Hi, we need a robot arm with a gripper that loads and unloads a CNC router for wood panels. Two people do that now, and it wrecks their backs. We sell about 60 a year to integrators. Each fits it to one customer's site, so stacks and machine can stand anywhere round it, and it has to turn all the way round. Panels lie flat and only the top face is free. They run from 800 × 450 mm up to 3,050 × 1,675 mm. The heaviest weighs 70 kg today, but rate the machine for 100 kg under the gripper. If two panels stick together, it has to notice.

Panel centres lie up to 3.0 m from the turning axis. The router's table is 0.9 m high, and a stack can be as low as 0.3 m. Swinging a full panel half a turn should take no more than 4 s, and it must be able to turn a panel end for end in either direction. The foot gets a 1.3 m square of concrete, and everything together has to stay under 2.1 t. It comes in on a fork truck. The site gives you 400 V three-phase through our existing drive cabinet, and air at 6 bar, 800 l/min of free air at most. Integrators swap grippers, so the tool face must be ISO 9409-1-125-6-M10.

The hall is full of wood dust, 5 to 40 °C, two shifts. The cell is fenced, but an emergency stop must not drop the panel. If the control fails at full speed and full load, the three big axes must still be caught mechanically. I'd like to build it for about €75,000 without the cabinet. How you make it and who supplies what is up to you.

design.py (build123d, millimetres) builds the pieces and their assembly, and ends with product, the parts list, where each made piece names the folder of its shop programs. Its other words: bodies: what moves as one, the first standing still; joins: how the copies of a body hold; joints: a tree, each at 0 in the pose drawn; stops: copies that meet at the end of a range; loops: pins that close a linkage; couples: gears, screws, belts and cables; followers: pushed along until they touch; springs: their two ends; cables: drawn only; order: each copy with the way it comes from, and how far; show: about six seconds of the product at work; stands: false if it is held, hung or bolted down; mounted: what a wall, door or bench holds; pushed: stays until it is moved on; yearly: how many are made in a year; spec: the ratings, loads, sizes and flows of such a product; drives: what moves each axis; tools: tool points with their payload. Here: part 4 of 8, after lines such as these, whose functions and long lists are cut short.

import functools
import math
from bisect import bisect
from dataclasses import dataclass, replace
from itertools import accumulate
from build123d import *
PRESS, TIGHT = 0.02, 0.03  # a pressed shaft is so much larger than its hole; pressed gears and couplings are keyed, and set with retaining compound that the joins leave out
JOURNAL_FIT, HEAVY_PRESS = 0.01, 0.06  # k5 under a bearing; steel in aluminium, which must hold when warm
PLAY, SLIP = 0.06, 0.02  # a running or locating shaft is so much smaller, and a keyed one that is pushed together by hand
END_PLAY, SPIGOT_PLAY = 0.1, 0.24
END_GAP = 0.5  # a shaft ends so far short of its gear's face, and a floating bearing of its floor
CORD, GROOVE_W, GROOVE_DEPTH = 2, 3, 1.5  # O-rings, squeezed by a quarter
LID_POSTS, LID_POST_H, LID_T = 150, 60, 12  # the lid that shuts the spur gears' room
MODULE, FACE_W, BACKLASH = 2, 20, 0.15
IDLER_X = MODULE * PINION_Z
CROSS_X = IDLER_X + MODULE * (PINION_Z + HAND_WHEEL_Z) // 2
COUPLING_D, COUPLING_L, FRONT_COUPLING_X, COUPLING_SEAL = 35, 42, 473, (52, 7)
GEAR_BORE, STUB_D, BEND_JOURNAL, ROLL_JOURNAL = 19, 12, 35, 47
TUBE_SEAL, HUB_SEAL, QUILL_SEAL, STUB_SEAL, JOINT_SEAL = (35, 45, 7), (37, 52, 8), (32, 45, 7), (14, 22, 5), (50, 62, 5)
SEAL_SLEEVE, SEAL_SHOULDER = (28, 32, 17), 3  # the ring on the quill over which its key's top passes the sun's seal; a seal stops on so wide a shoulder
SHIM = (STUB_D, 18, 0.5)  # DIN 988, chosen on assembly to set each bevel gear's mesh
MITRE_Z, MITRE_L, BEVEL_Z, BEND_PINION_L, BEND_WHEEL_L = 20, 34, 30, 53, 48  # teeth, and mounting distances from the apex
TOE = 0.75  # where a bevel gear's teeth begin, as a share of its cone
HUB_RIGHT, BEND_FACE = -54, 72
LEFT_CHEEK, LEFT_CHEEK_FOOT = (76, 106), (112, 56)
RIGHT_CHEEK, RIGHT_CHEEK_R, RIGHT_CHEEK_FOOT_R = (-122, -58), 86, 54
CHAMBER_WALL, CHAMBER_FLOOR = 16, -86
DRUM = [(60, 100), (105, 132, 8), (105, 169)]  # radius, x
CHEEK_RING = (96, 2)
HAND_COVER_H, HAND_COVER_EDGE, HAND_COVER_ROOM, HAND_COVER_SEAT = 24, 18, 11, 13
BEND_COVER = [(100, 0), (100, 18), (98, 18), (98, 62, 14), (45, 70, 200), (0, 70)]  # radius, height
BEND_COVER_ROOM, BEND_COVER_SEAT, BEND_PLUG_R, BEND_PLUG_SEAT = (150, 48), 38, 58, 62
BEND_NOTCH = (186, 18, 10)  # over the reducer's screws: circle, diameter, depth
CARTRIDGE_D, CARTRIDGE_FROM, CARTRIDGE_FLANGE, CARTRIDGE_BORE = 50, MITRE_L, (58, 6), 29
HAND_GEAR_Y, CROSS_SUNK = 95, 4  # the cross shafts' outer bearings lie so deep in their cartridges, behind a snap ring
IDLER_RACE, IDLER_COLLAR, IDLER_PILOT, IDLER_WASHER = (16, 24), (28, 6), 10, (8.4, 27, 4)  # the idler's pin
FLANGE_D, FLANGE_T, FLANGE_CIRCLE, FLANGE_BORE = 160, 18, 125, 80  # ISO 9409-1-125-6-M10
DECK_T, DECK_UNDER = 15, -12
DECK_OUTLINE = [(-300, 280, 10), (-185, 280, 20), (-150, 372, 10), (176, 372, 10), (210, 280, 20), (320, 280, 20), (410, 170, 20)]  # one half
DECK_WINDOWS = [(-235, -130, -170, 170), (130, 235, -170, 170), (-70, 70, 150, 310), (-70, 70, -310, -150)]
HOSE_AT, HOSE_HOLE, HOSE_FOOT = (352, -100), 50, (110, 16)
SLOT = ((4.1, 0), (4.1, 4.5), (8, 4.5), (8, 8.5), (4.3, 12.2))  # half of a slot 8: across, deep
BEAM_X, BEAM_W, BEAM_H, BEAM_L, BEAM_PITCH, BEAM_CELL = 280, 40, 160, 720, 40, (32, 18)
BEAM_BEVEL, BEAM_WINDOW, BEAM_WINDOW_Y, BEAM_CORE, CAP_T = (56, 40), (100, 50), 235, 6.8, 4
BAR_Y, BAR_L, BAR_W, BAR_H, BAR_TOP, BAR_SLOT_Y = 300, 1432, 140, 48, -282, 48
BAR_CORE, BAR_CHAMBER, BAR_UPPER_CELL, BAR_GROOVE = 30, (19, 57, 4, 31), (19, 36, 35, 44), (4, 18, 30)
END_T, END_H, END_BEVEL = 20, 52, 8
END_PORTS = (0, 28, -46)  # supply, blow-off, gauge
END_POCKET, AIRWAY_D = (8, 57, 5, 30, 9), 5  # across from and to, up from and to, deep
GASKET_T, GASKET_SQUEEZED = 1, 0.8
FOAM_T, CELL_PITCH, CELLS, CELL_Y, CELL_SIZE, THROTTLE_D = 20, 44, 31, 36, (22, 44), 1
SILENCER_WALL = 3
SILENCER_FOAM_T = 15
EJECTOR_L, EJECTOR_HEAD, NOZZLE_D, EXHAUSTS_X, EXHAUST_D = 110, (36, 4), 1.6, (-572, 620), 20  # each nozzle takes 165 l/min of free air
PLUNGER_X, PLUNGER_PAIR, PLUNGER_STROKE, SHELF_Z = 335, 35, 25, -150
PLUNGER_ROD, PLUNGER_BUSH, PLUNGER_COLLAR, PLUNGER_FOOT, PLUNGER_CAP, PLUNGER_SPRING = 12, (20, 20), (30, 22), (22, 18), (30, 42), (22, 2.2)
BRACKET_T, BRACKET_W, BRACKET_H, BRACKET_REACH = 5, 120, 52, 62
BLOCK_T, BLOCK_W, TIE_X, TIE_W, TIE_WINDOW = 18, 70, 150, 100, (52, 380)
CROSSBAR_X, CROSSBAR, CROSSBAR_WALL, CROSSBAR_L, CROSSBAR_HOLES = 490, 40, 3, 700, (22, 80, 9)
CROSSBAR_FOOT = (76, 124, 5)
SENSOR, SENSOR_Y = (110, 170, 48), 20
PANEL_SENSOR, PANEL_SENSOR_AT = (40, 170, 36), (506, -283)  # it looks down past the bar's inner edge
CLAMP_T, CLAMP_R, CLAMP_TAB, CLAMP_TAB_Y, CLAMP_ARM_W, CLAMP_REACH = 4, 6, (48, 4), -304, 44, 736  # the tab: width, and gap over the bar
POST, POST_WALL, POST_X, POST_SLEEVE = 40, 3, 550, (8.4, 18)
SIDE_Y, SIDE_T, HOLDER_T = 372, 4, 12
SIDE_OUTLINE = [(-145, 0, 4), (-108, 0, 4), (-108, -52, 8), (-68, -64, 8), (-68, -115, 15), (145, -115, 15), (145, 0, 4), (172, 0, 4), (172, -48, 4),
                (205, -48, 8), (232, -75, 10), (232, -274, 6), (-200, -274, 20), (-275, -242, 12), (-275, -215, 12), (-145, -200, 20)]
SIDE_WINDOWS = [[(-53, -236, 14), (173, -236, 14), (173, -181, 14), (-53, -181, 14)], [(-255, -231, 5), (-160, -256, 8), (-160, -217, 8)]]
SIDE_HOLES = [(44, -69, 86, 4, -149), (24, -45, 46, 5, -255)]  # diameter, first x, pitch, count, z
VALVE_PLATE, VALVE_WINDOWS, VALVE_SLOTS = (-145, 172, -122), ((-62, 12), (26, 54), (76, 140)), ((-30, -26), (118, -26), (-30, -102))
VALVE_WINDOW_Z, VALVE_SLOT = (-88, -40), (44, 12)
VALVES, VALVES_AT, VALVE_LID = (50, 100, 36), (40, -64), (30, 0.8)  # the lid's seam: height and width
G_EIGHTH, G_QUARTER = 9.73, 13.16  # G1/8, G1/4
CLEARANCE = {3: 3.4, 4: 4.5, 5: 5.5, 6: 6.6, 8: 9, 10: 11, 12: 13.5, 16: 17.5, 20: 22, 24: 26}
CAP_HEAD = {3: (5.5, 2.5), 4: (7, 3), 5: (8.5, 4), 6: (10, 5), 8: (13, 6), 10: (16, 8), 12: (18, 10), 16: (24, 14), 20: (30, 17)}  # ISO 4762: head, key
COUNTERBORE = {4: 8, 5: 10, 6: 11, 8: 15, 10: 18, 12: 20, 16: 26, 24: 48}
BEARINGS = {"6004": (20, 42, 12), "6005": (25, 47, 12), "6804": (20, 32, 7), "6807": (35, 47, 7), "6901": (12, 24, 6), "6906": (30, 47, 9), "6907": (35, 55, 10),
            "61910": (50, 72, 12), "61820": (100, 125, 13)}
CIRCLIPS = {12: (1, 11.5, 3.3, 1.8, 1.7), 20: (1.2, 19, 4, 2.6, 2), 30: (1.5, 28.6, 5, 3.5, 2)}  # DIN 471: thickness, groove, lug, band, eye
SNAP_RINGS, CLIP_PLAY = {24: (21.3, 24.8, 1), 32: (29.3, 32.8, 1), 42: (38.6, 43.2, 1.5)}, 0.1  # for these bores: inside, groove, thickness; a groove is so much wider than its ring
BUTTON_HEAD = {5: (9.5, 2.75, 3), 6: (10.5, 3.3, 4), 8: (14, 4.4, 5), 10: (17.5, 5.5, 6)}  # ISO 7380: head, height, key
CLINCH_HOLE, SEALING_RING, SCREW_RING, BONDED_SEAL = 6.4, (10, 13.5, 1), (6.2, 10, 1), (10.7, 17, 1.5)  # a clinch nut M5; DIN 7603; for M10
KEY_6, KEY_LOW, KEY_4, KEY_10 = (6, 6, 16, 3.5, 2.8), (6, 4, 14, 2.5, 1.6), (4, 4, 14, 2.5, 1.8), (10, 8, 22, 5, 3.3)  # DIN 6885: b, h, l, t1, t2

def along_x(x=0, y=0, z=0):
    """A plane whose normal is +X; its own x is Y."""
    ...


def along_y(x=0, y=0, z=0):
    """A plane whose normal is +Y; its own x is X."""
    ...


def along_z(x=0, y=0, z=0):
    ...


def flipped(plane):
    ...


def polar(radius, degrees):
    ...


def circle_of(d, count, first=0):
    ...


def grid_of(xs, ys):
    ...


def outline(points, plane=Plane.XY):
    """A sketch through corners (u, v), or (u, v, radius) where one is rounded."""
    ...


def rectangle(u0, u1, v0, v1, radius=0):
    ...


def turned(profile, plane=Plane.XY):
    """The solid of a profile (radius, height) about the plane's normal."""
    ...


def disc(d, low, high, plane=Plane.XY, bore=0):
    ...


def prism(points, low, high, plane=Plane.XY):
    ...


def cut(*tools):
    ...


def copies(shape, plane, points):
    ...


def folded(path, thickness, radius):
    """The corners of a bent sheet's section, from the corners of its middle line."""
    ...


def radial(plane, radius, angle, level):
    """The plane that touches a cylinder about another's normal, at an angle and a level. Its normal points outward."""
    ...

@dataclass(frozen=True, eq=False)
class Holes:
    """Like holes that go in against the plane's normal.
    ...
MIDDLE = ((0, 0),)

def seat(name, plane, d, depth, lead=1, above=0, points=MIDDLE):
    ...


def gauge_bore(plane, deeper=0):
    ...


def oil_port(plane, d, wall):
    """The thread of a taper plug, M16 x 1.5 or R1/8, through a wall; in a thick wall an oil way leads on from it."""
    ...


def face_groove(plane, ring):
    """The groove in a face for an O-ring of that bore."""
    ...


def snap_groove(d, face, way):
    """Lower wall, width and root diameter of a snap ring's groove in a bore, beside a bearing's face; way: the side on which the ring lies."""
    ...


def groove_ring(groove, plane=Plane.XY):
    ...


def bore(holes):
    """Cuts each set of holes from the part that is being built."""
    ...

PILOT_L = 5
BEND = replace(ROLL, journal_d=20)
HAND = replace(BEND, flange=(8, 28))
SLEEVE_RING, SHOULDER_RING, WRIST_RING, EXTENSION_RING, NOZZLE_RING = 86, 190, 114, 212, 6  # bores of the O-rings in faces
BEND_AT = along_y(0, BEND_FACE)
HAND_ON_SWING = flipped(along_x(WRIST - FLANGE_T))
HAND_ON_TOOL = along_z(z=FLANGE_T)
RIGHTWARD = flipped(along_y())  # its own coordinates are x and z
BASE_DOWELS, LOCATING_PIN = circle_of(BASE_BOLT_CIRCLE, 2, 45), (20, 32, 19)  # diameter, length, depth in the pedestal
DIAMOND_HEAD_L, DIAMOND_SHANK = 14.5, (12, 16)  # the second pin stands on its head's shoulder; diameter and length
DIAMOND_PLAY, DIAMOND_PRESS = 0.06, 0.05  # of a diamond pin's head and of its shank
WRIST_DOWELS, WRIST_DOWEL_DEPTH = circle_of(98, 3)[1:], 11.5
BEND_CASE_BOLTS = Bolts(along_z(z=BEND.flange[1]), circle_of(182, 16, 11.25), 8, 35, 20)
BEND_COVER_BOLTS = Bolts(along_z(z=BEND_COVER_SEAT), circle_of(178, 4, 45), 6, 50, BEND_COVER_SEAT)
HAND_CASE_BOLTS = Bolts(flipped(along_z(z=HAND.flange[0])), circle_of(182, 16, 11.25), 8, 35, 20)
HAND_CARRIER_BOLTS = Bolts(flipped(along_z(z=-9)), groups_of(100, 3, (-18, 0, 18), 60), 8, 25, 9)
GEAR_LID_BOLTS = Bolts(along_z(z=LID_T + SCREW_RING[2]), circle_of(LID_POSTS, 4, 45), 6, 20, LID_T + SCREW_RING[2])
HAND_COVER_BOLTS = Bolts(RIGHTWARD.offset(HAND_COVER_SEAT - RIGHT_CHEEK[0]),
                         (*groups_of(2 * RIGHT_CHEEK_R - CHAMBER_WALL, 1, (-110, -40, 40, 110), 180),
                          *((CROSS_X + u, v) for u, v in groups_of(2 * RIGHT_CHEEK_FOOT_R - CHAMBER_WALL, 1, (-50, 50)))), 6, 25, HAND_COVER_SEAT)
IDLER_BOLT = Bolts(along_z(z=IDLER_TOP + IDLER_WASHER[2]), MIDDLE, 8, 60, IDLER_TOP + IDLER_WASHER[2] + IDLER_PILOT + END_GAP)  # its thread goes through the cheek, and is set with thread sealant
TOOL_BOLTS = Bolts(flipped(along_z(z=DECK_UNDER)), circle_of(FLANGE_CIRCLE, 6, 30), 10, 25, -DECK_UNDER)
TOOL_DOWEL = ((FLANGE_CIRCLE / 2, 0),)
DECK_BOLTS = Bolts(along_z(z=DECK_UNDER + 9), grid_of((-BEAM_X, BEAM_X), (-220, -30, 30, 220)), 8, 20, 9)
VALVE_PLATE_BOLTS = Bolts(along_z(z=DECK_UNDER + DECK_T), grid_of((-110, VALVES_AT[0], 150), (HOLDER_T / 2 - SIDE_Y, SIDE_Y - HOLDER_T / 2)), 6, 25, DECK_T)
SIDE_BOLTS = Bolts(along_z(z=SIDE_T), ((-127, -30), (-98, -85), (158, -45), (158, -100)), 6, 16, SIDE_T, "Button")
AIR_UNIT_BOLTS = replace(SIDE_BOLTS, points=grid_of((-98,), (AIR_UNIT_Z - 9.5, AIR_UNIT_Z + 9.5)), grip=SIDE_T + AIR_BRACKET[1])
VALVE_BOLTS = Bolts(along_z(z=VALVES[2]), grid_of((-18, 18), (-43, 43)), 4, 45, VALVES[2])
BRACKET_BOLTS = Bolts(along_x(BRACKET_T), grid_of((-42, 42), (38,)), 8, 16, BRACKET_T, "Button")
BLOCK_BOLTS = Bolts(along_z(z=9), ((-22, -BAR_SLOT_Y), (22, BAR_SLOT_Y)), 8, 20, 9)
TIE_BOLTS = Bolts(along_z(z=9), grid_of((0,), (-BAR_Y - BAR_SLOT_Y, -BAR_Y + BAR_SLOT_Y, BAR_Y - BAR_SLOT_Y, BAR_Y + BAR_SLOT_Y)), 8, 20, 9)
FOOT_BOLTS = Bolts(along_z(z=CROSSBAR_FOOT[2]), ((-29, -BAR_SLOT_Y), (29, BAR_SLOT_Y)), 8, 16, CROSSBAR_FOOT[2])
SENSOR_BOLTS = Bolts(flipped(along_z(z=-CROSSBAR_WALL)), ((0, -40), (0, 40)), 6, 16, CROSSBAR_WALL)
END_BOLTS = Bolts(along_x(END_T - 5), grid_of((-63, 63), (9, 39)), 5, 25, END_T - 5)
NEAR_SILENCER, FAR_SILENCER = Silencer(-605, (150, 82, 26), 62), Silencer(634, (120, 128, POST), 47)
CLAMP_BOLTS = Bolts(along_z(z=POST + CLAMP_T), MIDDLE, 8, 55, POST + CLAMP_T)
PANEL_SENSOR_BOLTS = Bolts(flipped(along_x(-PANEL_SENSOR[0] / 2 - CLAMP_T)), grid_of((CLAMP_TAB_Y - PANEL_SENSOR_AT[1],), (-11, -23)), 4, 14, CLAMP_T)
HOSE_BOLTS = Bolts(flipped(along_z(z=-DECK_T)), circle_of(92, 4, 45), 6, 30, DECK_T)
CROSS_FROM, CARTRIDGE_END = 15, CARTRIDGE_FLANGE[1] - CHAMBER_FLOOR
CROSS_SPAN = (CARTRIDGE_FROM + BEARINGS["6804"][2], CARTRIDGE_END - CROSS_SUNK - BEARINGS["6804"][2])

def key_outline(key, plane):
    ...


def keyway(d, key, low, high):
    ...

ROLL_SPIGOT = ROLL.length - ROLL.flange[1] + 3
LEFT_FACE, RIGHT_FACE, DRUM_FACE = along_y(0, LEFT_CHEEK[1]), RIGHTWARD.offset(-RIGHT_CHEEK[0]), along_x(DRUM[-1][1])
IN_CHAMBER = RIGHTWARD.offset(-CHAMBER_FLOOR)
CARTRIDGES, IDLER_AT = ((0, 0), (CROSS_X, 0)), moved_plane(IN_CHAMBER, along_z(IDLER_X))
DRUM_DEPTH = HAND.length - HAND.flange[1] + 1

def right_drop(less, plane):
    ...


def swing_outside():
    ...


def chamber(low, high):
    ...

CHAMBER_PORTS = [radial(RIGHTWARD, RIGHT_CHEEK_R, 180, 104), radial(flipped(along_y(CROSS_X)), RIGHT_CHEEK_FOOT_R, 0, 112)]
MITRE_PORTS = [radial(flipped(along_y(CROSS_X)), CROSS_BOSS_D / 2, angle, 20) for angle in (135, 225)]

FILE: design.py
SWING_HOLES = [
    seat("A5 reducer", LEFT_FACE, BEND.body_d, LEFT_CHEEK[1] - LEFT_CHEEK[0]), BEND_CASE_BOLTS.on(BEND_AT).tapped(LEFT_CHEEK[1] - LEFT_CHEEK[0]),
    seat("A6 reducer", DRUM_FACE, HAND.body_d, DRUM_DEPTH), HAND_CASE_BOLTS.on(HAND_ON_SWING).tapped(),
    Holes("mitre room", DRUM_FACE.offset(-DRUM_DEPTH), MIDDLE, 46, DRUM[-1][1] - DRUM_DEPTH - CROSS_X, "flat"),
    Holes("cartridge faces", IN_CHAMBER.offset(2), CARTRIDGES, CARTRIDGE_FLANGE[0] + 2, 2, "flat"), Holes("idler face", IN_CHAMBER.offset(2), ((IDLER_X, 0),), 40, 2, "flat"),
    seat("upper cartridge", IN_CHAMBER, CARTRIDGE_D, RIGHT_CHEEK[1] + CHEEK_RING[1] - CHAMBER_FLOOR, 0.5), seat("lower cartridge", IN_CHAMBER, CARTRIDGE_D, -CHAMBER_FLOOR, 0.5, points=CARTRIDGES[1:]),
    seat("idler pin", IDLER_AT, IDLER_RACE[0], IDLER_PILOT + END_GAP, 0.5), IDLER_BOLT.on(IDLER_AT).tapped(RIGHT_CHEEK[1] + CHEEK_RING[1] - CHAMBER_FLOOR - IDLER_PILOT - END_GAP), HAND_COVER_BOLTS.tapped(),
    *(holes for plane in CHAMBER_PORTS for holes in oil_port(plane, G_EIGHTH, CHAMBER_WALL + 1)), *(holes for plane in MITRE_PORTS for holes in oil_port(plane, G_EIGHTH, 10)),
    gauge_bore(radial(LEFT_FACE, BEND.flange_d / 2, 90, -20)), gauge_bore(radial(DRUM_FACE, DRUM[-1][0], 45, -13))]


def make_swing_frame():
    with BuildPart() as swing:
        add(swing_outside())
        cut(chamber(2 - CHAMBER_FLOOR, -RIGHT_CHEEK[0]))
        bore(SWING_HOLES)
    return swing.part


@functools.cache
def hand_cover_cast():
    with BuildPart() as cover:
        extrude(right_drop(0, Plane.XY), HAND_COVER_H, dir=(0, 0, 1), taper=3)
        fillet(cover.faces().sort_by(Axis.Z)[-1].edges(), HAND_COVER_EDGE)
        extrude(right_drop(CHAMBER_WALL, Plane.XY), HAND_COVER_ROOM, dir=(0, 0, 1), taper=15, mode=Mode.SUBTRACT)
    return cover.part


HAND_COVER_SCREWS = replace(HAND_COVER_BOLTS, plane=along_z(z=HAND_COVER_SEAT))
HAND_COVER_HOLES = [replace(HAND_COVER_SCREWS.sunk(HAND_COVER_H - HAND_COVER_SEAT), d=16), HAND_COVER_SCREWS.clear()]


def make_hand_cover():
    with BuildPart() as cover:
        add(hand_cover_cast())
        bore(HAND_COVER_HOLES)
    return cover.part


BEND_COVER_AT = BEND_AT.offset(BEND.flange[1])
BEND_COVER_INSIDE = [(BEND.body_d / 2 + 1, 0), (BEND.body_d / 2, 1), (BEND.body_d / 2, ROLL_SPIGOT), (BEND_COVER_ROOM[0] / 2, ROLL_SPIGOT), (BEND_COVER_ROOM[0] / 2, BEND_COVER_ROOM[1])]
BEND_PLUGS = circle_of(2 * BEND_PLUG_R, 2, 20)
BEND_COVER_HOLES = [BEND_COVER_BOLTS.sunk(BEND_COVER[-1][1] - BEND_COVER_SEAT), BEND_COVER_BOLTS.clear(),
                    Holes("notches", flipped(Plane.XY), circle_of(BEND_NOTCH[0], 16, 11.25), *BEND_NOTCH[1:], "flat"),
                    Holes("plug seats", along_z(z=BEND_COVER[-1][1]), BEND_PLUGS, 20, BEND_COVER[-1][1] - BEND_PLUG_SEAT, "flat"),
                    Holes("grease plugs", along_z(z=BEND_PLUG_SEAT), BEND_PLUGS, G_EIGHTH, BEND_PLUG_SEAT - BEND_COVER_ROOM[1], "thread")]


def make_bend_cover():
    with BuildPart() as cover:
        add(turned([*BEND_COVER, (0, BEND_COVER_ROOM[1]), *BEND_COVER_INSIDE[::-1]]))
        bore(BEND_COVER_HOLES)
    return cover.part


# The nose is g6: it slides into the right cheek's support bearing, which floats on it
CARTRIDGE_NOSE_R, CARTRIDGE_R, CARTRIDGE_SEAT_R = (CARTRIDGE_D - SLIP) / 2, (CARTRIDGE_D + HEAVY_PRESS) / 2, BEARINGS["6804"][1] / 2
CARTRIDGE_LAND_R, CARTRIDGE_LAND_END = (JOINT_SEAL[0] - PLAY) / 2, -HUB_RIGHT - BEARINGS["61910"][2]
CARTRIDGE_OUTSIDE = [(CARTRIDGE_LAND_R - 0.6, CARTRIDGE_FROM), (CARTRIDGE_LAND_R, CARTRIDGE_FROM + 2), (CARTRIDGE_LAND_R, CARTRIDGE_LAND_END - 1), (CARTRIDGE_NOSE_R, CARTRIDGE_LAND_END),
                     (CARTRIDGE_NOSE_R, -HUB_RIGHT + 0.5), (CARTRIDGE_R, -RIGHT_CHEEK[1] - CHEEK_RING[1]),
                     (CARTRIDGE_R, -CHAMBER_FLOOR), (CARTRIDGE_FLANGE[0] / 2, -CHAMBER_FLOOR), (CARTRIDGE_FLANGE[0] / 2, CARTRIDGE_END)]
CARTRIDGE_INSIDE = [(CARTRIDGE_SEAT_R + 0.5, CARTRIDGE_FROM), (CARTRIDGE_SEAT_R, CARTRIDGE_FROM + 0.5), (CARTRIDGE_SEAT_R, CROSS_SPAN[0] + END_GAP), (CARTRIDGE_BORE / 2, CROSS_SPAN[0] + END_GAP),
                    (CARTRIDGE_BORE / 2, CROSS_SPAN[1]), (CARTRIDGE_SEAT_R, CROSS_SPAN[1]), (CARTRIDGE_SEAT_R, CARTRIDGE_END - 0.5), (CARTRIDGE_SEAT_R + 0.5, CARTRIDGE_END)]
CARTRIDGE_GROOVE = snap_groove(BEARINGS["6804"][1], CARTRIDGE_END - CROSS_SUNK, 1)


def make_cartridge():
    with BuildPart() as cartridge:
        add(turned(CARTRIDGE_OUTSIDE + CARTRIDGE_INSIDE[::-1]))
        cut(groove_ring(CARTRIDGE_GROOVE))
    return cartridge.part


FLANGE_OUTSIDE = [((FLANGE_D - PLAY) / 2 - 1, 0), ((FLANGE_D - PLAY) / 2, 1), ((FLANGE_D - PLAY) / 2, FLANGE_T)]
FLANGE_INSIDE = [(FLANGE_BORE / 2 + 0.5, 0), (FLANGE_BORE / 2, 0.5), (FLANGE_BORE / 2, FLANGE_T - 0.5), (FLANGE_BORE / 2 + 0.5, FLANGE_T)]
FLANGE_HOLES = [replace(HAND_CARRIER_BOLTS.on(HAND_ON_TOOL).sunk(FLANGE_T - HAND_CARRIER_BOLTS.grip), d=14), HAND_CARRIER_BOLTS.on(HAND_ON_TOOL).clear(),
                TOOL_BOLTS.tapped(FLANGE_T), Holes("dowel", flipped(Plane.XY), TOOL_DOWEL, 10, 11, "ream"), seat("carrier's dowels", flipped(Plane.XY), 10, FLANGE_T, 0, points=WRIST_DOWELS),
                gauge_bore(radial(Plane.XY, FLANGE_D / 2, 135, FLANGE_T - 6))]


def make_tool_flange():
    with BuildPart() as flange:
        add(turned(FLANGE_OUTSIDE + FLANGE_INSIDE[::-1]))
        bore(FLANGE_HOLES)
    return flange.part


# ---------------------------------------------------------------- traverse

DECK_TOP = along_z(z=DECK_UNDER + DECK_T)
HOSE_ON_DECK = along_z(*HOSE_AT, DECK_UNDER + DECK_T)
DECK_PLAN = DECK_OUTLINE + [(x, -y, r) for x, y, r in DECK_OUTLINE[::-1]]
DECK_CUTS = [DECK_BOLTS.clear(), VALVE_PLATE_BOLTS.clear(), TOOL_BOLTS.clear()]
DECK_HOLES = [seat("flange recess", DECK_TOP, FLANGE_D, DECK_UNDER + DECK_T, 0.5), seat("dowel", along_z(), 10, -DECK_UNDER, 0, points=TOOL_DOWEL),
              Holes("hose", DECK_TOP, (HOSE_AT,), HOSE_HOLE, DECK_T), HOSE_BOLTS.on(HOSE_ON_DECK).clear(), DECK_BOLTS.sunk(DECK_T - DECK_BOLTS.grip)]


def make_deck():
    with BuildPart() as deck:
        add(prism(DECK_PLAN, DECK_UNDER, DECK_UNDER + DECK_T))
        cut(*(prism(rectangle(*window, 20), DECK_UNDER, DECK_UNDER + DECK_T) for window in DECK_WINDOWS))
        bore(DECK_CUTS + DECK_HOLES)
    return deck.part


def slot(at, inward):
    """The corners of a slot 8 that opens at a point of a profile's face; inward is its direction in degrees."""
    half = [*SLOT, *((-across, deep) for across, deep in SLOT[::-1])]
    return [tuple(round(c, 3) for c in Vector(at) + Vector(deep, across).rotate(Axis.Z, inward))[:2] for across, deep in half]


BEAM_LEVELS = [-BEAM_PITCH / 2 - k * BEAM_PITCH for k in range(BEAM_H // BEAM_PITCH)]


def beam_section():
    """The outline and the rectangular cells of the 40 x 160 profile, as (x, z)."""
    w = BEAM_W / 2
    right = [corner for z in BEAM_LEVELS for corner in slot((w, z), 180)[::-1]]
    left = [(-x, z) for x, z in right[::-1]]
    edge = [(-w, 0), *slot((0, 0), -90)[::-1], (w, 0), *right, (w, -BEAM_H), *slot((0, -BEAM_H), 90)[::-1], (-w, -BEAM_H), *left]
    cells = [rectangle(-BEAM_CELL[0] / 2, BEAM_CELL[0] / 2, z + (BEAM_PITCH - BEAM_CELL[1]) / 2, z + (BEAM_PITCH + BEAM_CELL[1]) / 2) for z in BEAM_LEVELS[1:]]
    return edge, cells


BEAM_WINDOWS = [rectangle(y - BEAM_WINDOW[0] / 2, y + BEAM_WINDOW[0] / 2, BEAM_LEVELS[1] - BEAM_WINDOW[1] / 2, BEAM_LEVELS[1] + BEAM_WINDOW[1] / 2, 20) for y in (-BEAM_WINDOW_Y, BEAM_WINDOW_Y)]
BEAM_CORNERS = [[(side * (BEAM_L / 2 - BEAM_BEVEL[0]), 0), (side * BEAM_L / 2, -BEAM_BEVEL[1]), (side * BEAM_L / 2, 0)] for side in (-1, 1)]


def make_beam():
    edge, cells = beam_section()
    with BuildPart() as beam:
        add(prism(edge, -BEAM_L / 2, BEAM_L / 2, RIGHTWARD))
        cut(*(prism(cell, -BEAM_L / 2, BEAM_L / 2, RIGHTWARD) for cell in cells))
        bore([Holes("cores", RIGHTWARD.offset(BEAM_L / 2), grid_of((0,), BEAM_LEVELS), BEAM_CORE, BEAM_L)])
        cut(*(prism(points, -BEAM_W / 2, BEAM_W / 2, along_x()) for points in BEAM_WINDOWS + BEAM_CORNERS))
    return beam.part


BRACKET_MIDDLE = [(BRACKET_T / 2, BRACKET_H), (BRACKET_T / 2, BRACKET_T / 2), (BRACKET_REACH, BRACKET_T / 2)]
PLUNGER_OUT = PLUNGER_X - BEAM_X - BEAM_W / 2
BRACKET_HOLES = [BRACKET_BOLTS.clear(), Holes("plungers", along_z(z=BRACKET_T), grid_of((PLUNGER_OUT,), (-PLUNGER_PAIR, PLUNGER_PAIR)), PLUNGER_BUSH[0] + 0.5, BRACKET_T)]


def make_bracket():
    with BuildPart() as bracket:
        extrude(outline(folded(BRACKET_MIDDLE, BRACKET_T, BRACKET_T), Plane.XZ), BRACKET_W / 2, both=True)
        bore(BRACKET_HOLES)
    return bracket.part


BAR_HALF = BAR_L / 2 - END_T
CELL_POINTS = grid_of([(k - (CELLS - 1) / 2) * CELL_PITCH for k in range(CELLS)], (-CELL_Y, CELL_Y))
BAR_ENDS = [along_x(BAR_HALF), Plane((-BAR_HALF, 0, 0), (0, -1, 0), (-1, 0, 0))]
OVER_CORE = (BAR_H - BAR_CORE) / 2
BAR_HOLES = [Holes("throttles", flipped(Plane.XY), CELL_POINTS, THROTTLE_D, BAR_CHAMBER[2]),
             Holes("exhausts", along_z(z=BAR_H), grid_of(EXHAUSTS_X, (0,)), EXHAUST_D, BAR_H / 2),
             *(silencer.bolts.on(silencer.plane).tapped(OVER_CORE + 1) for silencer in (NEAR_SILENCER, FAR_SILENCER))]
BAR_CHANNELS = [Holes("end cover screws", end, END_BOLTS.points, 5, 14, "thread") for end in BAR_ENDS]


def bar_section():
    """The outline and the rectangular cells of the vacuum bar's profile, as (y, z)."""
    w, (deep, low, high) = BAR_W / 2, BAR_GROOVE
    half = [(w, 0), (w, low), (w - deep, low), (w - deep, high), (w, high), (w, BAR_H - 5), (w - 5, BAR_H), *slot((BAR_SLOT_Y, BAR_H), -90)]
    cells = [rectangle(side * y0, side * y1, z0, z1) for y0, y1, z0, z1 in (BAR_CHAMBER, BAR_UPPER_CELL) for side in (-1, 1)]
    return half + [(-y, z) for y, z in half[::-1]], cells


def make_bar():
    edge, cells = bar_section()
    with BuildPart() as bar:
        add(prism(edge, -BAR_HALF, BAR_HALF, along_x()))
        cut(*(prism(cell, -BAR_HALF, BAR_HALF, along_x()) for cell in cells))
        bore([Holes("core", BAR_ENDS[0], ((0, BAR_H / 2),), BAR_CORE, 2 * BAR_HALF), Holes("screw channels", BAR_ENDS[0], END_BOLTS.points, BAR_CHANNELS[0].pilot[0], 2 * BAR_HALF)])
        bore(BAR_HOLES + BAR_CHANNELS)
    return bar.part


def make_foam_mat():
    with BuildPart() as mat:
        with BuildSketch():
            RectangleRounded(2 * BAR_HALF, BAR_W - 2, 4)
            with Locations(*CELL_POINTS):
                SlotOverall(CELL_SIZE[1], CELL_SIZE[0], rotation=90, mode=Mode.SUBTRACT)
        extrude(amount=FOAM_T)
    return mat.part


def make_end_gasket():
    w, (y0, y1, z0, z1) = BAR_W / 2, BAR_CHAMBER
    with BuildPart() as gasket:
        with BuildSketch():
            add(outline([(-w, 0), (w, 0), (w, BAR_H - 5), (w - 5, BAR_H), (5 - w, BAR_H), (-w, BAR_H - 5)]))
            with Locations(*grid_of((-(y0 + y1) / 2, (y0 + y1) / 2), ((z0 + z1) / 2,))):
                RectangleRounded(y1 - y0, z1 - z0, 2, mode=Mode.SUBTRACT)
            with Locations((0, BAR_H / 2)):
                Circle(BAR_CORE / 2, mode=Mode.SUBTRACT)
            with Locations(*END_BOLTS.points):
                Circle(CLEARANCE[END_BOLTS.d] / 2, mode=Mode.SUBTRACT)
        extrude(amount=GASKET_T)
    return gasket.part


END_OUTLINE = [(-BAR_W / 2, 0), (BAR_W / 2, 0), (BAR_W / 2, END_H - END_BEVEL), (BAR_W / 2 - END_BEVEL, END_H), (END_BEVEL - BAR_W / 2, END_H), (-BAR_W / 2, END_H - END_BEVEL)]
END_POCKETS = [rectangle(side * END_POCKET[0], side * END_POCKET[1], *END_POCKET[2:4], 4) for side in (-1, 1)]
END_TOP, END_INNER = along_z(END_T / 2, 0, END_H), Plane((0, 0, BAR_H / 2), (0, 1, 0), (-1, 0, 0))
EJECTOR_SEAT = END_INNER.offset(-EJECTOR_HEAD[1])
END_HOLES = [seat("ejector", END_INNER, EJECTOR_HEAD[0] + 1, EJECTOR_HEAD[1], 0), Holes("nozzle feed", END_INNER, MIDDLE, NOZZLE_RING, END_T / 2 + 4, "blind"),
             Holes("O-ring", EJECTOR_SEAT, MIDDLE, NOZZLE_RING + 2 * CORD + 1, GROOVE_DEPTH, "flat"),
             END_BOLTS.sunk(END_T - END_BOLTS.grip), END_BOLTS.clear(),
             Holes("airways", END_TOP, grid_of((0,), END_PORTS), AIRWAY_D, END_H - BAR_H / 2, "blind"), Holes("ports", END_TOP, grid_of((0,), END_PORTS), G_EIGHTH, 10, "tap")]


def make_end_cover():
    with BuildPart() as cover:
        add(prism(END_OUTLINE, 0, END_T, along_x()))
        cut(*(prism(pocket, 0, END_POCKET[4], along_x()) for pocket in END_POCKETS))
        bore(END_HOLES)
    return cover.part


def silencer_room(silencer):
    length, width, _ = silencer.size
    with BuildSketch() as room:
        RectangleRounded(length - 2 * SILENCER_WALL, width - 2 * SILENCER_WALL, 3)
        with Locations(*silencer.bolts.points):
            Rectangle(length - 2 * silencer.screws, 16, mode=Mode.SUBTRACT)
    return room.sketch


def make_silencer_insert(silencer):
    """Open-cell polyurethane, 45 pores an inch. It closes the housing's window; the exhaust spreads under it and leaves through it at 3 m/s."""
    with BuildPart() as insert:
        with BuildSketch():
            add(silencer_room(silencer))
            offset(amount=-0.3, kind=Kind.INTERSECTION)
        extrude(amount=SILENCER_FOAM_T)
    return insert.part


def make_silencer_housing(silencer):
    (length, width, height), bolts = silencer.size, silencer.bolts
    with BuildPart() as housing:
        with BuildSketch():
            RectangleRounded(length, width, 6)
        extrude(amount=height)
        chamfer(housing.faces().sort_by(Axis.Z)[-1].edges(), 2)
        extrude(silencer_room(silencer), height - SILENCER_WALL, mode=Mode.SUBTRACT)
        with BuildSketch(Plane.XY.offset(height)):
            RectangleRounded(min(0.6 * length, 2 * silencer.screws - 30), 0.3 * width, 3)
        extrude(amount=-SILENCER_WALL, mode=Mode.SUBTRACT)
        bore([bolts.sunk(height - bolts.grip), bolts.clear()])
    return housing.part


# The clamp plate ties the bars' far ends together. It lies on a post and on the silencer of each, and its tab carries the panel sensor.
POSTS_Y, CLAMP_TAB_X = (-BAR_Y - BAR_SLOT_Y, BAR_Y - BAR_SLOT_Y), PANEL_SENSOR_AT[0] - PANEL_SENSOR[0] / 2
CLAMP_PLATE_HOLES = [replace(CLAMP_BOLTS, points=grid_of((POST_X,), POSTS_Y)).clear(), PANEL_SENSOR_BOLTS.on(along_z(*PANEL_SENSOR_AT)).clear()]


def clamp_outline(tab_end):
    """The plate from above, with its tab running flat as far as tab_end."""
    (near, far), arm, (low, high) = POSTS_Y, CLAMP_ARM_W / 2, (CLAMP_TAB_Y + side * CLAMP_TAB[0] / 2 for side in (-1, 1))
    inner, outer = CLAMP_TAB_X + CLAMP_R + CLAMP_T, POST_X - POST / 2
    return [(tab_end, low), (outer - 2, low, 2), (outer - 2, near - arm, 4), (CLAMP_REACH, near - arm, 4), (CLAMP_REACH, near + arm, 4), (outer + POST, near + arm, 8), (outer, near + arm + POST, 8),
            (outer, far - arm, 8), (CLAMP_REACH, far - arm, 4), (CLAMP_REACH, far + arm, 4), (inner, far + arm, 4), (inner, high), (tab_end, high)]


def make_clamp_plate():
    width, gap = CLAMP_TAB
    tab = [(CLAMP_TAB_X - CLAMP_T / 2, gap), (CLAMP_TAB_X - CLAMP_T / 2, POST + CLAMP_T / 2), (CLAMP_TAB_X + CLAMP_R + 2, POST + CLAMP_T / 2)]
    with BuildPart() as plate:
        add(prism(clamp_outline(CLAMP_TAB_X + CLAMP_R + 1), POST, POST + CLAMP_T))
        add(prism(folded(tab, CLAMP_T, CLAMP_R), -width / 2, width / 2, RIGHTWARD.offset(-CLAMP_TAB_Y)))
        bore(CLAMP_PLATE_HOLES)
    return plate.part


POST_HOLES = [CLAMP_BOLTS.clear(CLAMP_T)]


def make_clamp_post():
    with BuildPart() as post:
        with BuildSketch(flipped(along_y(z=POST / 2))):
            Rectangle(POST, POST)
            Rectangle(POST - 2 * POST_WALL, POST - 2 * POST_WALL, mode=Mode.SUBTRACT)
        extrude(amount=POST / 2, both=True)
        bore(POST_HOLES)
    return post.part


BLOCK_OUTLINE = rectangle(-BLOCK_W / 2, BLOCK_W / 2, -BAR_W / 2 + 5, BAR_W / 2 - 5, 4)
BLOCK_HOLES = [BLOCK_BOLTS.sunk(BLOCK_T - BLOCK_BOLTS.grip), BLOCK_BOLTS.clear(), Holes("plunger rods", along_z(z=BLOCK_T), grid_of((0,), (-PLUNGER_PAIR, PLUNGER_PAIR)), PLUNGER_ROD, BLOCK_T, "thread")]
TIE_OUTLINE = rectangle(-TIE_W / 2, TIE_W / 2, -BAR_Y - BAR_W / 2 + 2, BAR_Y + BAR_W / 2 - 2, 4)
TIE_OPENING = rectangle(-TIE_WINDOW[0] / 2, TIE_WINDOW[0] / 2, -TIE_WINDOW[1] / 2, TIE_WINDOW[1] / 2, 15)
TIE_HOLES = [TIE_BOLTS.sunk(BLOCK_T - TIE_BOLTS.grip), TIE_BOLTS.clear()]


def make_plunger_block():
    with BuildPart() as block:
        extrude(outline(BLOCK_OUTLINE), BLOCK_T)
        bore(BLOCK_HOLES)
    return block.part


def make_tie():
    with BuildPart() as tie:
        extrude(outline(TIE_OUTLINE), BLOCK_T)
        extrude(outline(TIE_OPENING), BLOCK_T, mode=Mode.SUBTRACT)
        bore(TIE_HOLES)
    return tie.part


CROSSBAR_R = 2 * CROSSBAR_WALL
CROSSBAR_SIDE_HOLES = grid_of([(k - (CROSSBAR_HOLES[2] - 1) / 2) * CROSSBAR_HOLES[1] for k in range(CROSSBAR_HOLES[2])], (0,))
CROSSBAR_BORES = [Holes("lightening holes", along_x(CROSSBAR / 2), CROSSBAR_SIDE_HOLES, CROSSBAR_HOLES[0], CROSSBAR),
                  Holes("ways for the screws", flipped(along_z(0, SENSOR_Y, -CROSSBAR / 2)), SENSOR_BOLTS.points, 12, CROSSBAR_WALL), SENSOR_BOLTS.on(along_z(0, SENSOR_Y, CROSSBAR / 2)).clear()]


def make_crossbar():
    with BuildPart() as crossbar:
        with BuildSketch(RIGHTWARD):
            RectangleRounded(CROSSBAR, CROSSBAR, CROSSBAR_R)
            RectangleRounded(CROSSBAR - 2 * CROSSBAR_WALL, CROSSBAR - 2 * CROSSBAR_WALL, CROSSBAR_R - CROSSBAR_WALL, mode=Mode.SUBTRACT)
        extrude(amount=CROSSBAR_L / 2, both=True)
        bore(CROSSBAR_BORES)
    return crossbar.part


def make_crossbar_foot():
    with BuildPart() as foot:
        with BuildSketch():
            RectangleRounded(*CROSSBAR_FOOT[:2], 5)
        extrude(amount=CROSSBAR_FOOT[2])
        bore([FOOT_BOLTS.clear()])
    return foot.part


VALVE_PLATE_OUTLINE = rectangle(*VALVE_PLATE, DECK_UNDER)
VALVE_PLATE_OPENINGS = [*(rectangle(*span, *VALVE_WINDOW_Z, 8) for span in VALVE_WINDOWS),
                        *(rectangle(x - VALVE_SLOT[0] / 2, x + VALVE_SLOT[0] / 2, z - VALVE_SLOT[1] / 2, z + VALVE_SLOT[1] / 2, 5) for x, z in VALVE_SLOTS)]
VALVE_PLATE_EDGE = Plane((0, DECK_UNDER, HOLDER_T / 2), (1, 0, 0), (0, 1, 0))
VALVE_PLATE_HOLES = [SIDE_BOLTS.on(along_z(z=HOLDER_T)).tapped(HOLDER_T), VALVE_BOLTS.on(along_z(*VALVES_AT, HOLDER_T)).tapped(HOLDER_T),
                     replace(VALVE_PLATE_BOLTS, plane=VALVE_PLATE_EDGE.offset(DECK_T), points=tuple(sorted({(x, 0) for x, _ in VALVE_PLATE_BOLTS.points}))).tapped()]


def make_valve_plate():
    with BuildPart() as plate:
        extrude(outline(VALVE_PLATE_OUTLINE), HOLDER_T)
        cut(*(prism(opening, 0, HOLDER_T) for opening in VALVE_PLATE_OPENINGS))
        bore(VALVE_PLATE_HOLES)
    return plate.part


def make_side_plate():
    with BuildPart() as plate:
        extrude(outline(SIDE_OUTLINE), SIDE_T, dir=(0, 0, 1))
        cut(*(prism(window, 0, SIDE_T) for window in SIDE_WINDOWS))
        bore([Holes("lightening holes", along_z(z=SIDE_T), grid_of([x + k * pitch for k in range(count)], (z,)), d, SIDE_T) for d, x, pitch, count, z in SIDE_HOLES])
        bore([SIDE_BOLTS.clear(), AIR_UNIT_BOLTS.clear(end=SIDE_T)])
    return plate.part


# ---------------------------------------------------------------- bought: fasteners, bearings, seals

def hexagon(across, low, high, plane=Plane.XY):
    return prism([polar(across / math.sqrt(3), k * 60) for k in range(6)], low, high, plane)


def chamfered_hexagon(across, height):
    corner, edge = across / math.sqrt(3), 0.062 * across
    return hexagon(across, 0, height) & turned([(0, 0), (across / 2, 0), (corner + 0.1, edge), (corner + 0.1, height - edge), (across / 2, height), (0, height)])

def shank(d, length):
    """The profile of a thread, from its tip up to z = 0."""
    tip = min(0.6, 0.12 * d)
    return [(0, -length), (d / 2 - tip, -length), (d / 2, tip - length), (d / 2, 0)]


def make_cap_screw(d, length):
    head, key = CAP_HEAD[d]
    with BuildPart() as screw:
        add(turned([*shank(d, length), (head / 2, 0), (head / 2, 0.9 * d), (0.44 * head, d), (0, d)]))
        cut(hexagon(key, 0.45 * d, d))
    return screw.part


def make_button_screw(d, length):
    head, height, key = BUTTON_HEAD[d]
    with BuildPart() as screw:
        add(turned([*shank(d, length), (head / 2, 0), (head / 2, 0.15 * height), (0.42 * head, 0.6 * height), (0.22 * head, height), (0, height)]))
        cut(hexagon(key, 0.4 * height, height))
    return screw.part


def make_hexagon_screw(d, length):
    with BuildPart() as screw:
        add(chamfered_hexagon(1.5 * d, 0.625 * d))
        add(turned([*shank(d, length), (0, 0)]))
    return screw.part


def make_nut(d, height):
    with BuildPart() as nut:
        add(chamfered_hexagon(1.5 * d, height))
        cut(disc(d, 0, height))
    return nut.part


def make_lock_nut(d, across, height, collar):
    with BuildPart() as nut:
        add([chamfered_hexagon(across, height), turned([(0, height), (0.47 * across, height), (0.4 * across, collar), (0, collar)])])
        cut(disc(d, 0, collar))
    return nut.part


def make_clinch_nut():
    return turned([(2.5, -0.9), (CLINCH_HOLE / 2, -0.9), (CLINCH_HOLE / 2, 0), (4.35, 0), (4.35, 2), (2.5, 2)])


def make_earth_stud():
    return turned([(0, 0), (3, 0), (3, 15.4), (2.4, 16), (0, 16)])


def make_circlip(d):
    thickness, groove, lug, band, eye = CIRCLIPS[d]
    r, gap = groove / 2, lug
    across = gap / 2 + eye
    with BuildPart() as clip:
        with BuildSketch():
            with Locations((0, 0.2 * band)):
                Circle(r + 0.8 * band)
            with Locations(*grid_of((-across, across), (-0.6 * r,))):
                Rectangle(2 * eye, r + lug, align=(Align.CENTER, Align.MAX))
            Circle(r + lug, mode=Mode.INTERSECT)
            Circle(r, mode=Mode.SUBTRACT)
            Rectangle(gap, r + 2 * lug, align=(Align.CENTER, Align.MAX), mode=Mode.SUBTRACT)
            with Locations(*grid_of((-across, across), (-math.sqrt((r + lug - eye) ** 2 - across ** 2),))):
                Circle(eye / 2, mode=Mode.SUBTRACT)
        extrude(amount=thickness)
    return clip.part


def make_snap_ring(d):
    inside, groove, thickness = SNAP_RINGS[d]
    with BuildPart() as ring:
        with BuildSketch():
            Circle(groove / 2)
            Circle(inside / 2, mode=Mode.SUBTRACT)
            Rectangle(groove / 4, groove, align=(Align.CENTER, Align.MAX), mode=Mode.SUBTRACT)
        extrude(amount=thickness)
    return ring.part


def make_o_ring(bore_d):
    """Its round cord is drawn with twelve sides"""
    with BuildPart() as ring:
        with BuildSketch(Plane.XZ), Locations(((bore_d + CORD) / 2, 0)):
            RegularPolygon(CORD / 2, 12)
        revolve(axis=Axis.Z)
    return ring.part


def make_ring(bore_d, outside, height):
    """A washer, a shim, a standoff or a needle bearing."""
    return disc(outside, 0, height, bore=bore_d)


def make_dowel(d, length):
    return turned([(0, 0), (0.4 * d, 0), (d / 2, 0.1 * d), (d / 2, length - 0.1 * d), (0.4 * d, length), (0, length)])


def relief(d, land, low, high):
    """What is ground off a diamond pin, on both sides along x."""
    return [prism([(side * land / 2, -d / 2), (side * d / 3, 0), (side * land / 2, d / 2), (side * d, d / 2), (side * d, -d / 2)], low, high) for side in (1, -1)]


def make_diamond_dowel(d, length, shank_l):
    """Its head bears along y, and gives 0.2 either way along x."""
    shank_r, head_r, lead = (d + DIAMOND_PRESS) / 2, (d - DIAMOND_PLAY) / 2, 0.1 * d
    with BuildPart() as pin:
        add(turned([(0, 0), (d / 2 - lead, 0), (shank_r, lead), (shank_r, shank_l - 1), (head_r, shank_l - 1), (head_r, length - lead), (d / 2 - lead, length), (0, length)]))
        cut(*relief(d, d / 8, shank_l - 1, length))
    return pin.part


def make_diamond_pin():
    """Its head is relieved along x, so that it only clocks."""
    d, (shank_d, shank_l) = LOCATING_PIN[0], DIAMOND_SHANK
    with BuildPart() as pin:
        add(turned([(0, 0), (d / 2, 0), (d / 2, DIAMOND_HEAD_L - 2), (d / 2 - 1, DIAMOND_HEAD_L), (0, DIAMOND_HEAD_L)]))
        cut(*relief(d, d / 4, 0, DIAMOND_HEAD_L))
        add(turned([(0, -shank_l), (shank_d / 2 - 1, -shank_l), ((shank_d + PRESS) / 2, 2 - shank_l), ((shank_d + PRESS) / 2, 1), (0, 1)]))
    return pin.part


def make_buffer(buffer):
    r, top, bead = buffer.d / 2, buffer.length - buffer.cap, buffer.length - 2 * buffer.cap - buffer.wall
    return turned([*shank(buffer.thread, buffer.stud), (r, 0), (r, buffer.cap), (r - 0.5, buffer.cap), (r - 0.5, bead - 2), (r - 1.5, bead), (r - 0.5, bead + 2), (r - 0.5, top), (r, top), (r, buffer.length, 1),
                   (2, buffer.length), (2, top), (r - 0.5 - buffer.wall, top), (r - 0.5 - buffer.wall, buffer.cap), (0, buffer.cap)])


LID_POST_THREAD = Holes("thread", along_z(z=LID_POST_H), MIDDLE, GEAR_LID_BOLTS.d, 12, "thread")


def make_lid_post():
    with BuildPart() as post:
        add([hexagon(10, 0, LID_POST_H), turned([*shank(GEAR_LID_BOLTS.d, 10), (0, 0)])])
        bore([LID_POST_THREAD])
    return post.part


def make_key(key, grip=PRESS):
    with BuildPart() as part:
        extrude(key_outline((key[0] + grip, *key[1:]), Plane.XY), key[1])
    return part.part


SLOT_NUT = (-8, 14, 13.5, 6.4, 7.8, 1.2)  # slot 8, M8: from and to along the slot, width, height, the rib's width and height


def make_slot_nut():
    start, end, width, height, rib, rib_h = SLOT_NUT
    half = [(rib / 2, rib_h), (rib / 2, 0), (width / 2, 0), (width / 2, -4), (width / 2 - height + 4, -height)]
    with BuildPart() as nut:
        add(prism(half + [(-y, z) for y, z in half[::-1]], start, end, along_x()))
        cut(disc(8, -height, rib_h))
    return nut.part


def make_screw_plug():
    with BuildPart() as plug:
        add(turned([*shank(G_EIGHTH, 8), (7, 0), (7, 3), (0, 3)]))
        cut(hexagon(5, -2, 3))
    return plug.part


def make_taper_plug(d, length, key):
    with BuildPart() as plug:
        add(turned([*shank(d, length), (0, 0)]))
        cut(hexagon(key, -length / 2, 0))
    return plug.part


def make_eye_bolt():
    with BuildPart() as eye:
        add(turned([*shank(16, 27), (17.5, 0), (17.5, 6), (11, 12), (0, 12)]))
        with Locations(RIGHTWARD.location * Pos(0, 30.5)):
            Torus(24.5, 7)
    return eye.part


def ball_track(size, gap):
    """Where the two rings of a ball bearing part, from z = 0 up."""
    d, outside, width = BEARINGS[size]
    r, rise = (d + 0.32 * (outside - d)) / 2 + gap, 0.05 * (outside - d)
    return [(r, 0), (r, 0.35 * width - gap), (r + rise, 0.35 * width - gap), (r + rise, 0.65 * width + gap), (r, 0.65 * width + gap), (r, width)]


def make_inner_ring(size):
    d, _, width = BEARINGS[size]
    return turned([(d / 2, width), (d / 2, 0), *ball_track(size, 0)])


def make_outer_ring(size):
    _, outside, width = BEARINGS[size]
    return turned([(outside / 2, width), (outside / 2, 0), *ball_track(size, PLAY / 2)])


def make_shaft_seal(d, outside, width):
    r, h = d / 2, (outside - d) / 2
    rim = 1 + TIGHT / 2 / h
    return turned([(r + a * h, b * width) for a, b in ((0.25, 0), (rim, 0), (rim, 1), (0.72, 1), (0.72, 0.28), (0.36, 0.28), (0.36, 0.95), (0.23, 0.95), (0, 0.72), (0.22, 0.28))])


def make_seal_sleeve():
    inside, outside, length = SEAL_SLEEVE
    return turned([(inside / 2, 0), (outside / 2 - 0.8, 0), (outside / 2, 3), (outside / 2, length - 0.3), (outside / 2 - 0.3, length), (inside / 2, length)])


def make_coupling():
    with BuildPart() as coupling:
        add(turned([(0, 0), (COUPLING_D / 2 - 1, 0), (COUPLING_D / 2, 1), (COUPLING_D / 2, COUPLING_L - 1), (COUPLING_D / 2 - 1, COUPLING_L), (0, COUPLING_L)]))
        for low in (0, COUPLING_L - FACE_W):
            cut(disc(GEAR_BORE, low, low + FACE_W), keyway(GEAR_BORE, KEY_6, low, low + FACE_W))
    return coupling.part


def own_key(d, key, middle):
    """The key that a bought shaft comes with."""
    return make_key(key, 0).moved(Plane((d / 2 - key[3], 0, middle), (0, 0, 1), (1, 0, 0)).location)


def make_bevel_gear(count, hub, bore_d, key):
    """One of two like gears at right angles, with the apex at the origin and a gap on +x. hub: its corners (radius, height) from the rim to the back. The teeth's curve is left out"""
    cone, rim = MODULE * count / math.sqrt(2), -1.75 * MODULE
    on_cone = lambda share, up: (share * (cone + up) / math.sqrt(2), share * (cone - up) / math.sqrt(2))
    involute = lambda r: math.tan(a := math.acos(min(cone * math.cos(math.radians(20)) / r, 1))) - a
    half_gap = lambda r: math.degrees((math.pi * MODULE / 2 + BACKLASH) / (2 * cone) + involute(r) - involute(cone))
    flank = [polar(r := cone + up * MODULE, half_gap(r)) for up in (-1.25, -0.5, 0, 0.5, 1.2)]

    def gap(share):
        sides = [[Vector(on_cone(share, u - cone)[0], side * share * v, on_cone(share, u - cone)[1]) for u, v in flank] for side in (-1, 1)]
        return Wire([*(Edge.make_spline(points) for points in sides), *(Edge.make_line(sides[0][k], sides[1][k]) for k in (0, -1))])

    dish, back, cutter = on_cone(TOE, rim)[1], hub[-1][1], Solid.make_loft([gap(TOE - 0.05), gap(1.05)], True)
    with BuildPart() as gear:
        add(turned([(bore_d / 2, dish), on_cone(TOE, rim), on_cone(TOE, MODULE), on_cone(1, MODULE), on_cone(1, rim), (hub[0][0], on_cone(1, rim)[1]), *hub, (bore_d / 2, back)]))
        cut(*(cutter.rotate(Axis.Z, k * 360 / count) for k in range(count)))
        cut(keyway(bore_d, key, dish, back))
    return gear.part


def make_mitre_gear():
    return make_bevel_gear(MITRE_Z, [(11.5, MITRE_L - SHIM[2])], STUB_D - TIGHT, KEY_4)


def make_bevel_wheel():
    return make_bevel_gear(BEVEL_Z, [(13, BEND_WHEEL_L - SHIM[2])], STUB_D - TIGHT, KEY_4)


def make_bevel_pinion():
    return make_bevel_gear(BEVEL_Z, [(18, BEND_PINION_L - 2), (15.75, BEND_PINION_L)], BEARINGS["6005"][0] - PRESS, KEY_LOW)


# ---------------------------------------------------------------- bought: servo motors inside

def motor_bearing_size(motor):
    """Bore, outside and width of a motor's bearings."""
    return motor.shaft_d + 6, 2 * motor.shaft_d + 10, motor.flange_t


def motor_room(motor):
    return motor.across - 14


def chamfered_square(across, corner):
    half = across / 2
    return [tuple(Vector(half, v).rotate(Axis.Z, angle))[:2] for angle in range(0, 360, 90) for v in (corner - half, half - corner)]


def make_motor_housing(motor, bolts):
    """A square body in three steps with a flute for each screw, the resolver's narrower cover, and the cap over the shaft's end."""
    journal, seat_d, width = motor_bearing_size(motor)
    room, level, across = motor_room(motor) / 2, motor.level, motor.across
    with BuildPart() as housing:
        with BuildSketch():
            Rectangle(motor.flange, motor.flange)
            Circle(0.575 * motor.circle + 2, mode=Mode.INTERSECT)
        extrude(amount=motor.flange_t)
        add(turned([(0, -4), (motor.spigot_d / 2 - 1, -4), ((motor.spigot_d - PLAY) / 2, -3), ((motor.spigot_d - PLAY) / 2, 0), (0, 0)]))
        for size, low, high in ((across, motor.flange_t, level(0.14)), (across - 4, level(0.14), level(0.6)), (across, level(0.6), level(0.85))):
            add(prism(chamfered_square(size, 0.11 * across), low, high))
        cut(*copies(disc(COUNTERBORE[bolts.d] + 4, motor.flange_t, level(0.85)), Plane.XY, bolts.points))
        add(prism(chamfered_square(0.8 * across, 0.14 * across), level(0.85), motor.length))
        chamfer(housing.faces().sort_by(Axis.Z)[-1].edges(), 3)
        add(turned([(0, motor.length), (0.14 * across, motor.length), (0.14 * across, level(1.04)), (0.14 * across - 2, level(1.04) + 2), (0, level(1.04) + 2)]))
        cut(turned([(0, -4), (journal / 2 + 1, -4), (journal / 2 + 1, 0), (seat_d / 2, 0), (seat_d / 2, width), (room, width), (room, level(0.6)), (seat_d / 2, level(0.6)), (seat_d / 2, level(0.6) + width),
                    (room, level(0.6) + width), (room, level(0.83)), (seat_d / 2, level(0.83)), (seat_d / 2, level(0.97)), (0, level(0.97))]))
        cut(face_groove(flipped(Plane.XY), motor.ring))
        bore([bolts.clear()])
    return housing.part


def make_motor_stator(motor):
    room, gap, level = motor_room(motor) / 2, 0.3 * motor.across + 0.6, motor.level
    ends = [(room - 4, level(0.1)), (room - 4, level(0.16)), (room, level(0.16)), (room, level(0.51)), (room - 4, level(0.51)), (room - 4, level(0.57))]
    return turned([*ends, (gap + 3, level(0.57)), (gap, level(0.51)), (gap, level(0.16)), (gap + 3, level(0.1))])


def make_motor_rotor(motor):
    journal, seat_d, width = motor_bearing_size(motor)
    level, core, tip = motor.level, 0.3 * motor.across, motor.hub_l - motor.shaft_l
    steps = [((motor.shaft_d - SLIP) / 2, -motor.shaft_l, tip), ((journal - PLAY) / 2, tip, width + END_PLAY), (journal / 2 + 4, width + END_PLAY, level(0.16)), (core, level(0.16), level(0.51)),
             (journal / 2 + 4, level(0.51), level(0.6) - END_PLAY), ((journal - PLAY) / 2, level(0.6) - END_PLAY, level(0.76)), (core, level(0.76), level(0.79)), (journal / 2 - 4, level(0.79), level(0.95))]
    with BuildPart() as rotor:
        add(turned([(0, -motor.shaft_l), *((r, z) for r, low, high in steps for z in (low, high)), (0, level(0.95))]))
        add(own_key(motor.shaft_d, motor.key, motor.hub_l / 2 - motor.shaft_l))
        bore([motor.centre_hole()])
    return rotor.part


def make_motor_bearing(motor):
    return make_ring(*motor_bearing_size(motor))


def make_motor_brake(motor):
    """Magnet body, armature and counter plate round the rotor's brake disc."""
    journal, _, width = motor_bearing_size(motor)
    level, room, inner, rim = motor.level, motor_room(motor) / 2, journal / 2 + 2, 0.3 * motor.across + 2
    low, high = level(0.76) - 0.3, level(0.79) + 0.3
    return turned([(inner, level(0.6) + width), (room, level(0.6) + width), (room, level(0.82)), (inner, level(0.82)), (inner, high), (rim, high), (rim, low), (inner, low)])


def make_motor_resolver(motor):
    journal, seat_d, _ = motor_bearing_size(motor)
    return disc(seat_d, motor.level(0.87), motor.level(0.95), bore=journal - 7)


PLUG_H, PLUG_L = 26, 50


def motor_plugs(motor):
    """The planes at the mouths of the power plug and the resolver plug, with their diameters."""
    return [(flipped(along_z(motor.across / 2 + PLUG_H, y * motor.across, motor.level(0.76) - PLUG_L)), d) for y, d in ((0.11, 0.2 * motor.across), (-0.11, 0.16 * motor.across))]


def make_motor_plugs(motor):
    with BuildPart() as plugs:
        add(prism(rectangle(-0.18 * motor.across, 0.18 * motor.across, motor.level(0.68), motor.level(0.84), 3), motor.across / 2, motor.across / 2 + 5, along_x()))
        for mouth, d in motor_plugs(motor):
            add(turned([(0, 0), (0.36 * d, 0), (0.36 * d, -8), (d / 2, -10), (d / 2, -PLUG_L - d / 3), (d / 3, -PLUG_L - d / 2), (0, -PLUG_L - d / 2)], mouth))
            add(disc(0.8 * d, motor.across / 2, mouth.origin.X, along_x(0, mouth.origin.Y, motor.level(0.76))))
    return plugs.part


# ---------------------------------------------------------------- bought: cycloidal reducers inside

CASE_GAP, SEAL_GRIP = 2, 1


def bearing_width(reducer):
    return reducer.level(0.14)


def cranks_at(reducer):
    return circle_of(2 * reducer.crank_r, 3)


def posts(reducer, grow, low, high, shift=0):
    """The carrier's three posts, or the windows round them."""
    inner, outer = 0.31 * reducer.carrier_d - grow, 0.45 * reducer.carrier_d + grow
    side = reducer.post_angle / 2 + math.degrees(grow / inner)
    with BuildPart() as post:
        revolve(outline(rectangle(inner, outer, low, high), Plane.XZ), Axis.Z, 2 * side)
    return [Pos(shift, 0) * post.part.rotate(Axis.Z, angle - side) for angle in (60, 180, 300)]


def throw(reducer):
    return round(reducer.carrier_d / 180, 1)


def make_reducer_case(reducer, holes, lid_bore=None):
    level, body_r, (ring, pin) = reducer.level, (reducer.body_d - PLAY) / 2, reducer.pin_ring
    low, high = reducer.flange
    outside = [(body_r, CASE_GAP), (body_r, low), (reducer.flange_d / 2 - 1, low), (reducer.flange_d / 2, low + 1), (reducer.flange_d / 2, high - 1), (reducer.flange_d / 2 - 1, high),
               (body_r, high), (body_r, reducer.length - 1), (body_r - 1, reducer.length)]
    lid = [(reducer.race_r, reducer.length)] if lid_bore is None else [(lid_bore / 2, reducer.length), (lid_bore / 2, level(0.96)), (reducer.race_r, level(0.96))]
    with BuildPart() as case:
        add(turned(outside + lid + [(reducer.race_r, level(0.63)), (ring, level(0.63)), (ring, level(0.3)), (reducer.race_r, level(0.3)), (reducer.race_r, CASE_GAP)]))
        add(copies(disc(2 * pin, level(0.3), level(0.63)), Plane.XY, circle_of(2 * ring, reducer.pins)))
        if lid_bore != 0:
            floor, middle = reducer.spigot_ring
            cut(disc(reducer.body_d, middle - GROOVE_W / 2, middle + GROOVE_W / 2, bore=floor))
        bore(holes)
    return case.part


def make_reducer_carrier(reducer, holes, front_bore=None, ring=None):
    """ring: the bore and the level of the O-ring in its face."""
    level, r, waist, width = reducer.level, reducer.carrier_d / 2, reducer.waist_r - PLAY / 2, bearing_width(reducer)
    front, rear, pilot = level(0.3) - width - PLAY / 2, level(0.63) + width + PLAY / 2, (reducer.pilot_d - PLAY) / 2
    near, far = (reducer.journal_d if front_bore is None else front_bore) / 2, reducer.journal_d / 2
    with BuildPart() as carrier:
        add(turned([(near, -PILOT_L), (pilot - 1, -PILOT_L), (pilot, 1 - PILOT_L), (pilot, 0), (r, 0), (r, front), (waist, front), (waist, level(0.3)), (near, level(0.3))]))
        add(posts(reducer, 0, level(0.3), level(0.63)))
        add(turned([(far, level(0.63)), (waist, level(0.63)), (waist, rear), (r, rear), (r, level(0.82)), (far, level(0.82))]))
        cut(*copies(disc(0.12 * reducer.carrier_d, level(0.19), level(0.82)), Plane.XY, cranks_at(reducer)))
        if ring:
            cut(face_groove(flipped(along_z(z=ring[1])), ring[0]))
        bore(holes)
    return carrier.part


def make_main_bearing(reducer):
    return make_ring(2 * reducer.waist_r, 2 * reducer.race_r, bearing_width(reducer))


def disc_levels(reducer):
    """From and to, and the throw, of the two cycloid discs."""
    low, high = reducer.level(0.3) + 0.5, reducer.level(0.63) - 0.5
    return [(low, (low + high) / 2 - 0.25, throw(reducer)), ((low + high) / 2 + 0.25, high, -throw(reducer))]


def make_cycloid_disc(reducer):
    (low, high, shift), (ring, pin) = disc_levels(reducer)[0], reducer.pin_ring
    with BuildPart() as part:
        add(disc(2 * (ring - pin - shift - BACKLASH), 0, high - low, bore=reducer.journal_d + 4 * shift))
        cut(*posts(reducer, 1.5 * shift, 0, high - low), *copies(disc(0.16 * reducer.carrier_d, 0, high - low), Plane.XY, cranks_at(reducer)))
    return part.part


def make_crank(reducer):
    with BuildPart() as crank:
        add(disc(0.12 * reducer.carrier_d, reducer.level(0.19), reducer.level(0.94)))
        add([disc(0.16 * reducer.carrier_d, low, high, along_z(shift)) for low, high, shift in disc_levels(reducer)])
        add(disc(2 * (reducer.planet_r - BACKLASH), reducer.level(0.84), reducer.level(0.94)))
    return crank.part


def make_reducer_seal(reducer):
    return make_shaft_seal(reducer.carrier_d - SEAL_GRIP, 2 * reducer.race_r + SEAL_GRIP / 2, min(reducer.level(0.3) - bearing_width(reducer) - CASE_GAP - 1, 12))


def sun_profile(reducer, top):
    """From the journal in the carrier over the sun pinion, up to a level."""
    low = reducer.level(0.82) + END_PLAY
    return [((reducer.journal_d - PLAY) / 2, low), (reducer.sun_d / 2, low), (reducer.sun_d / 2, top)]
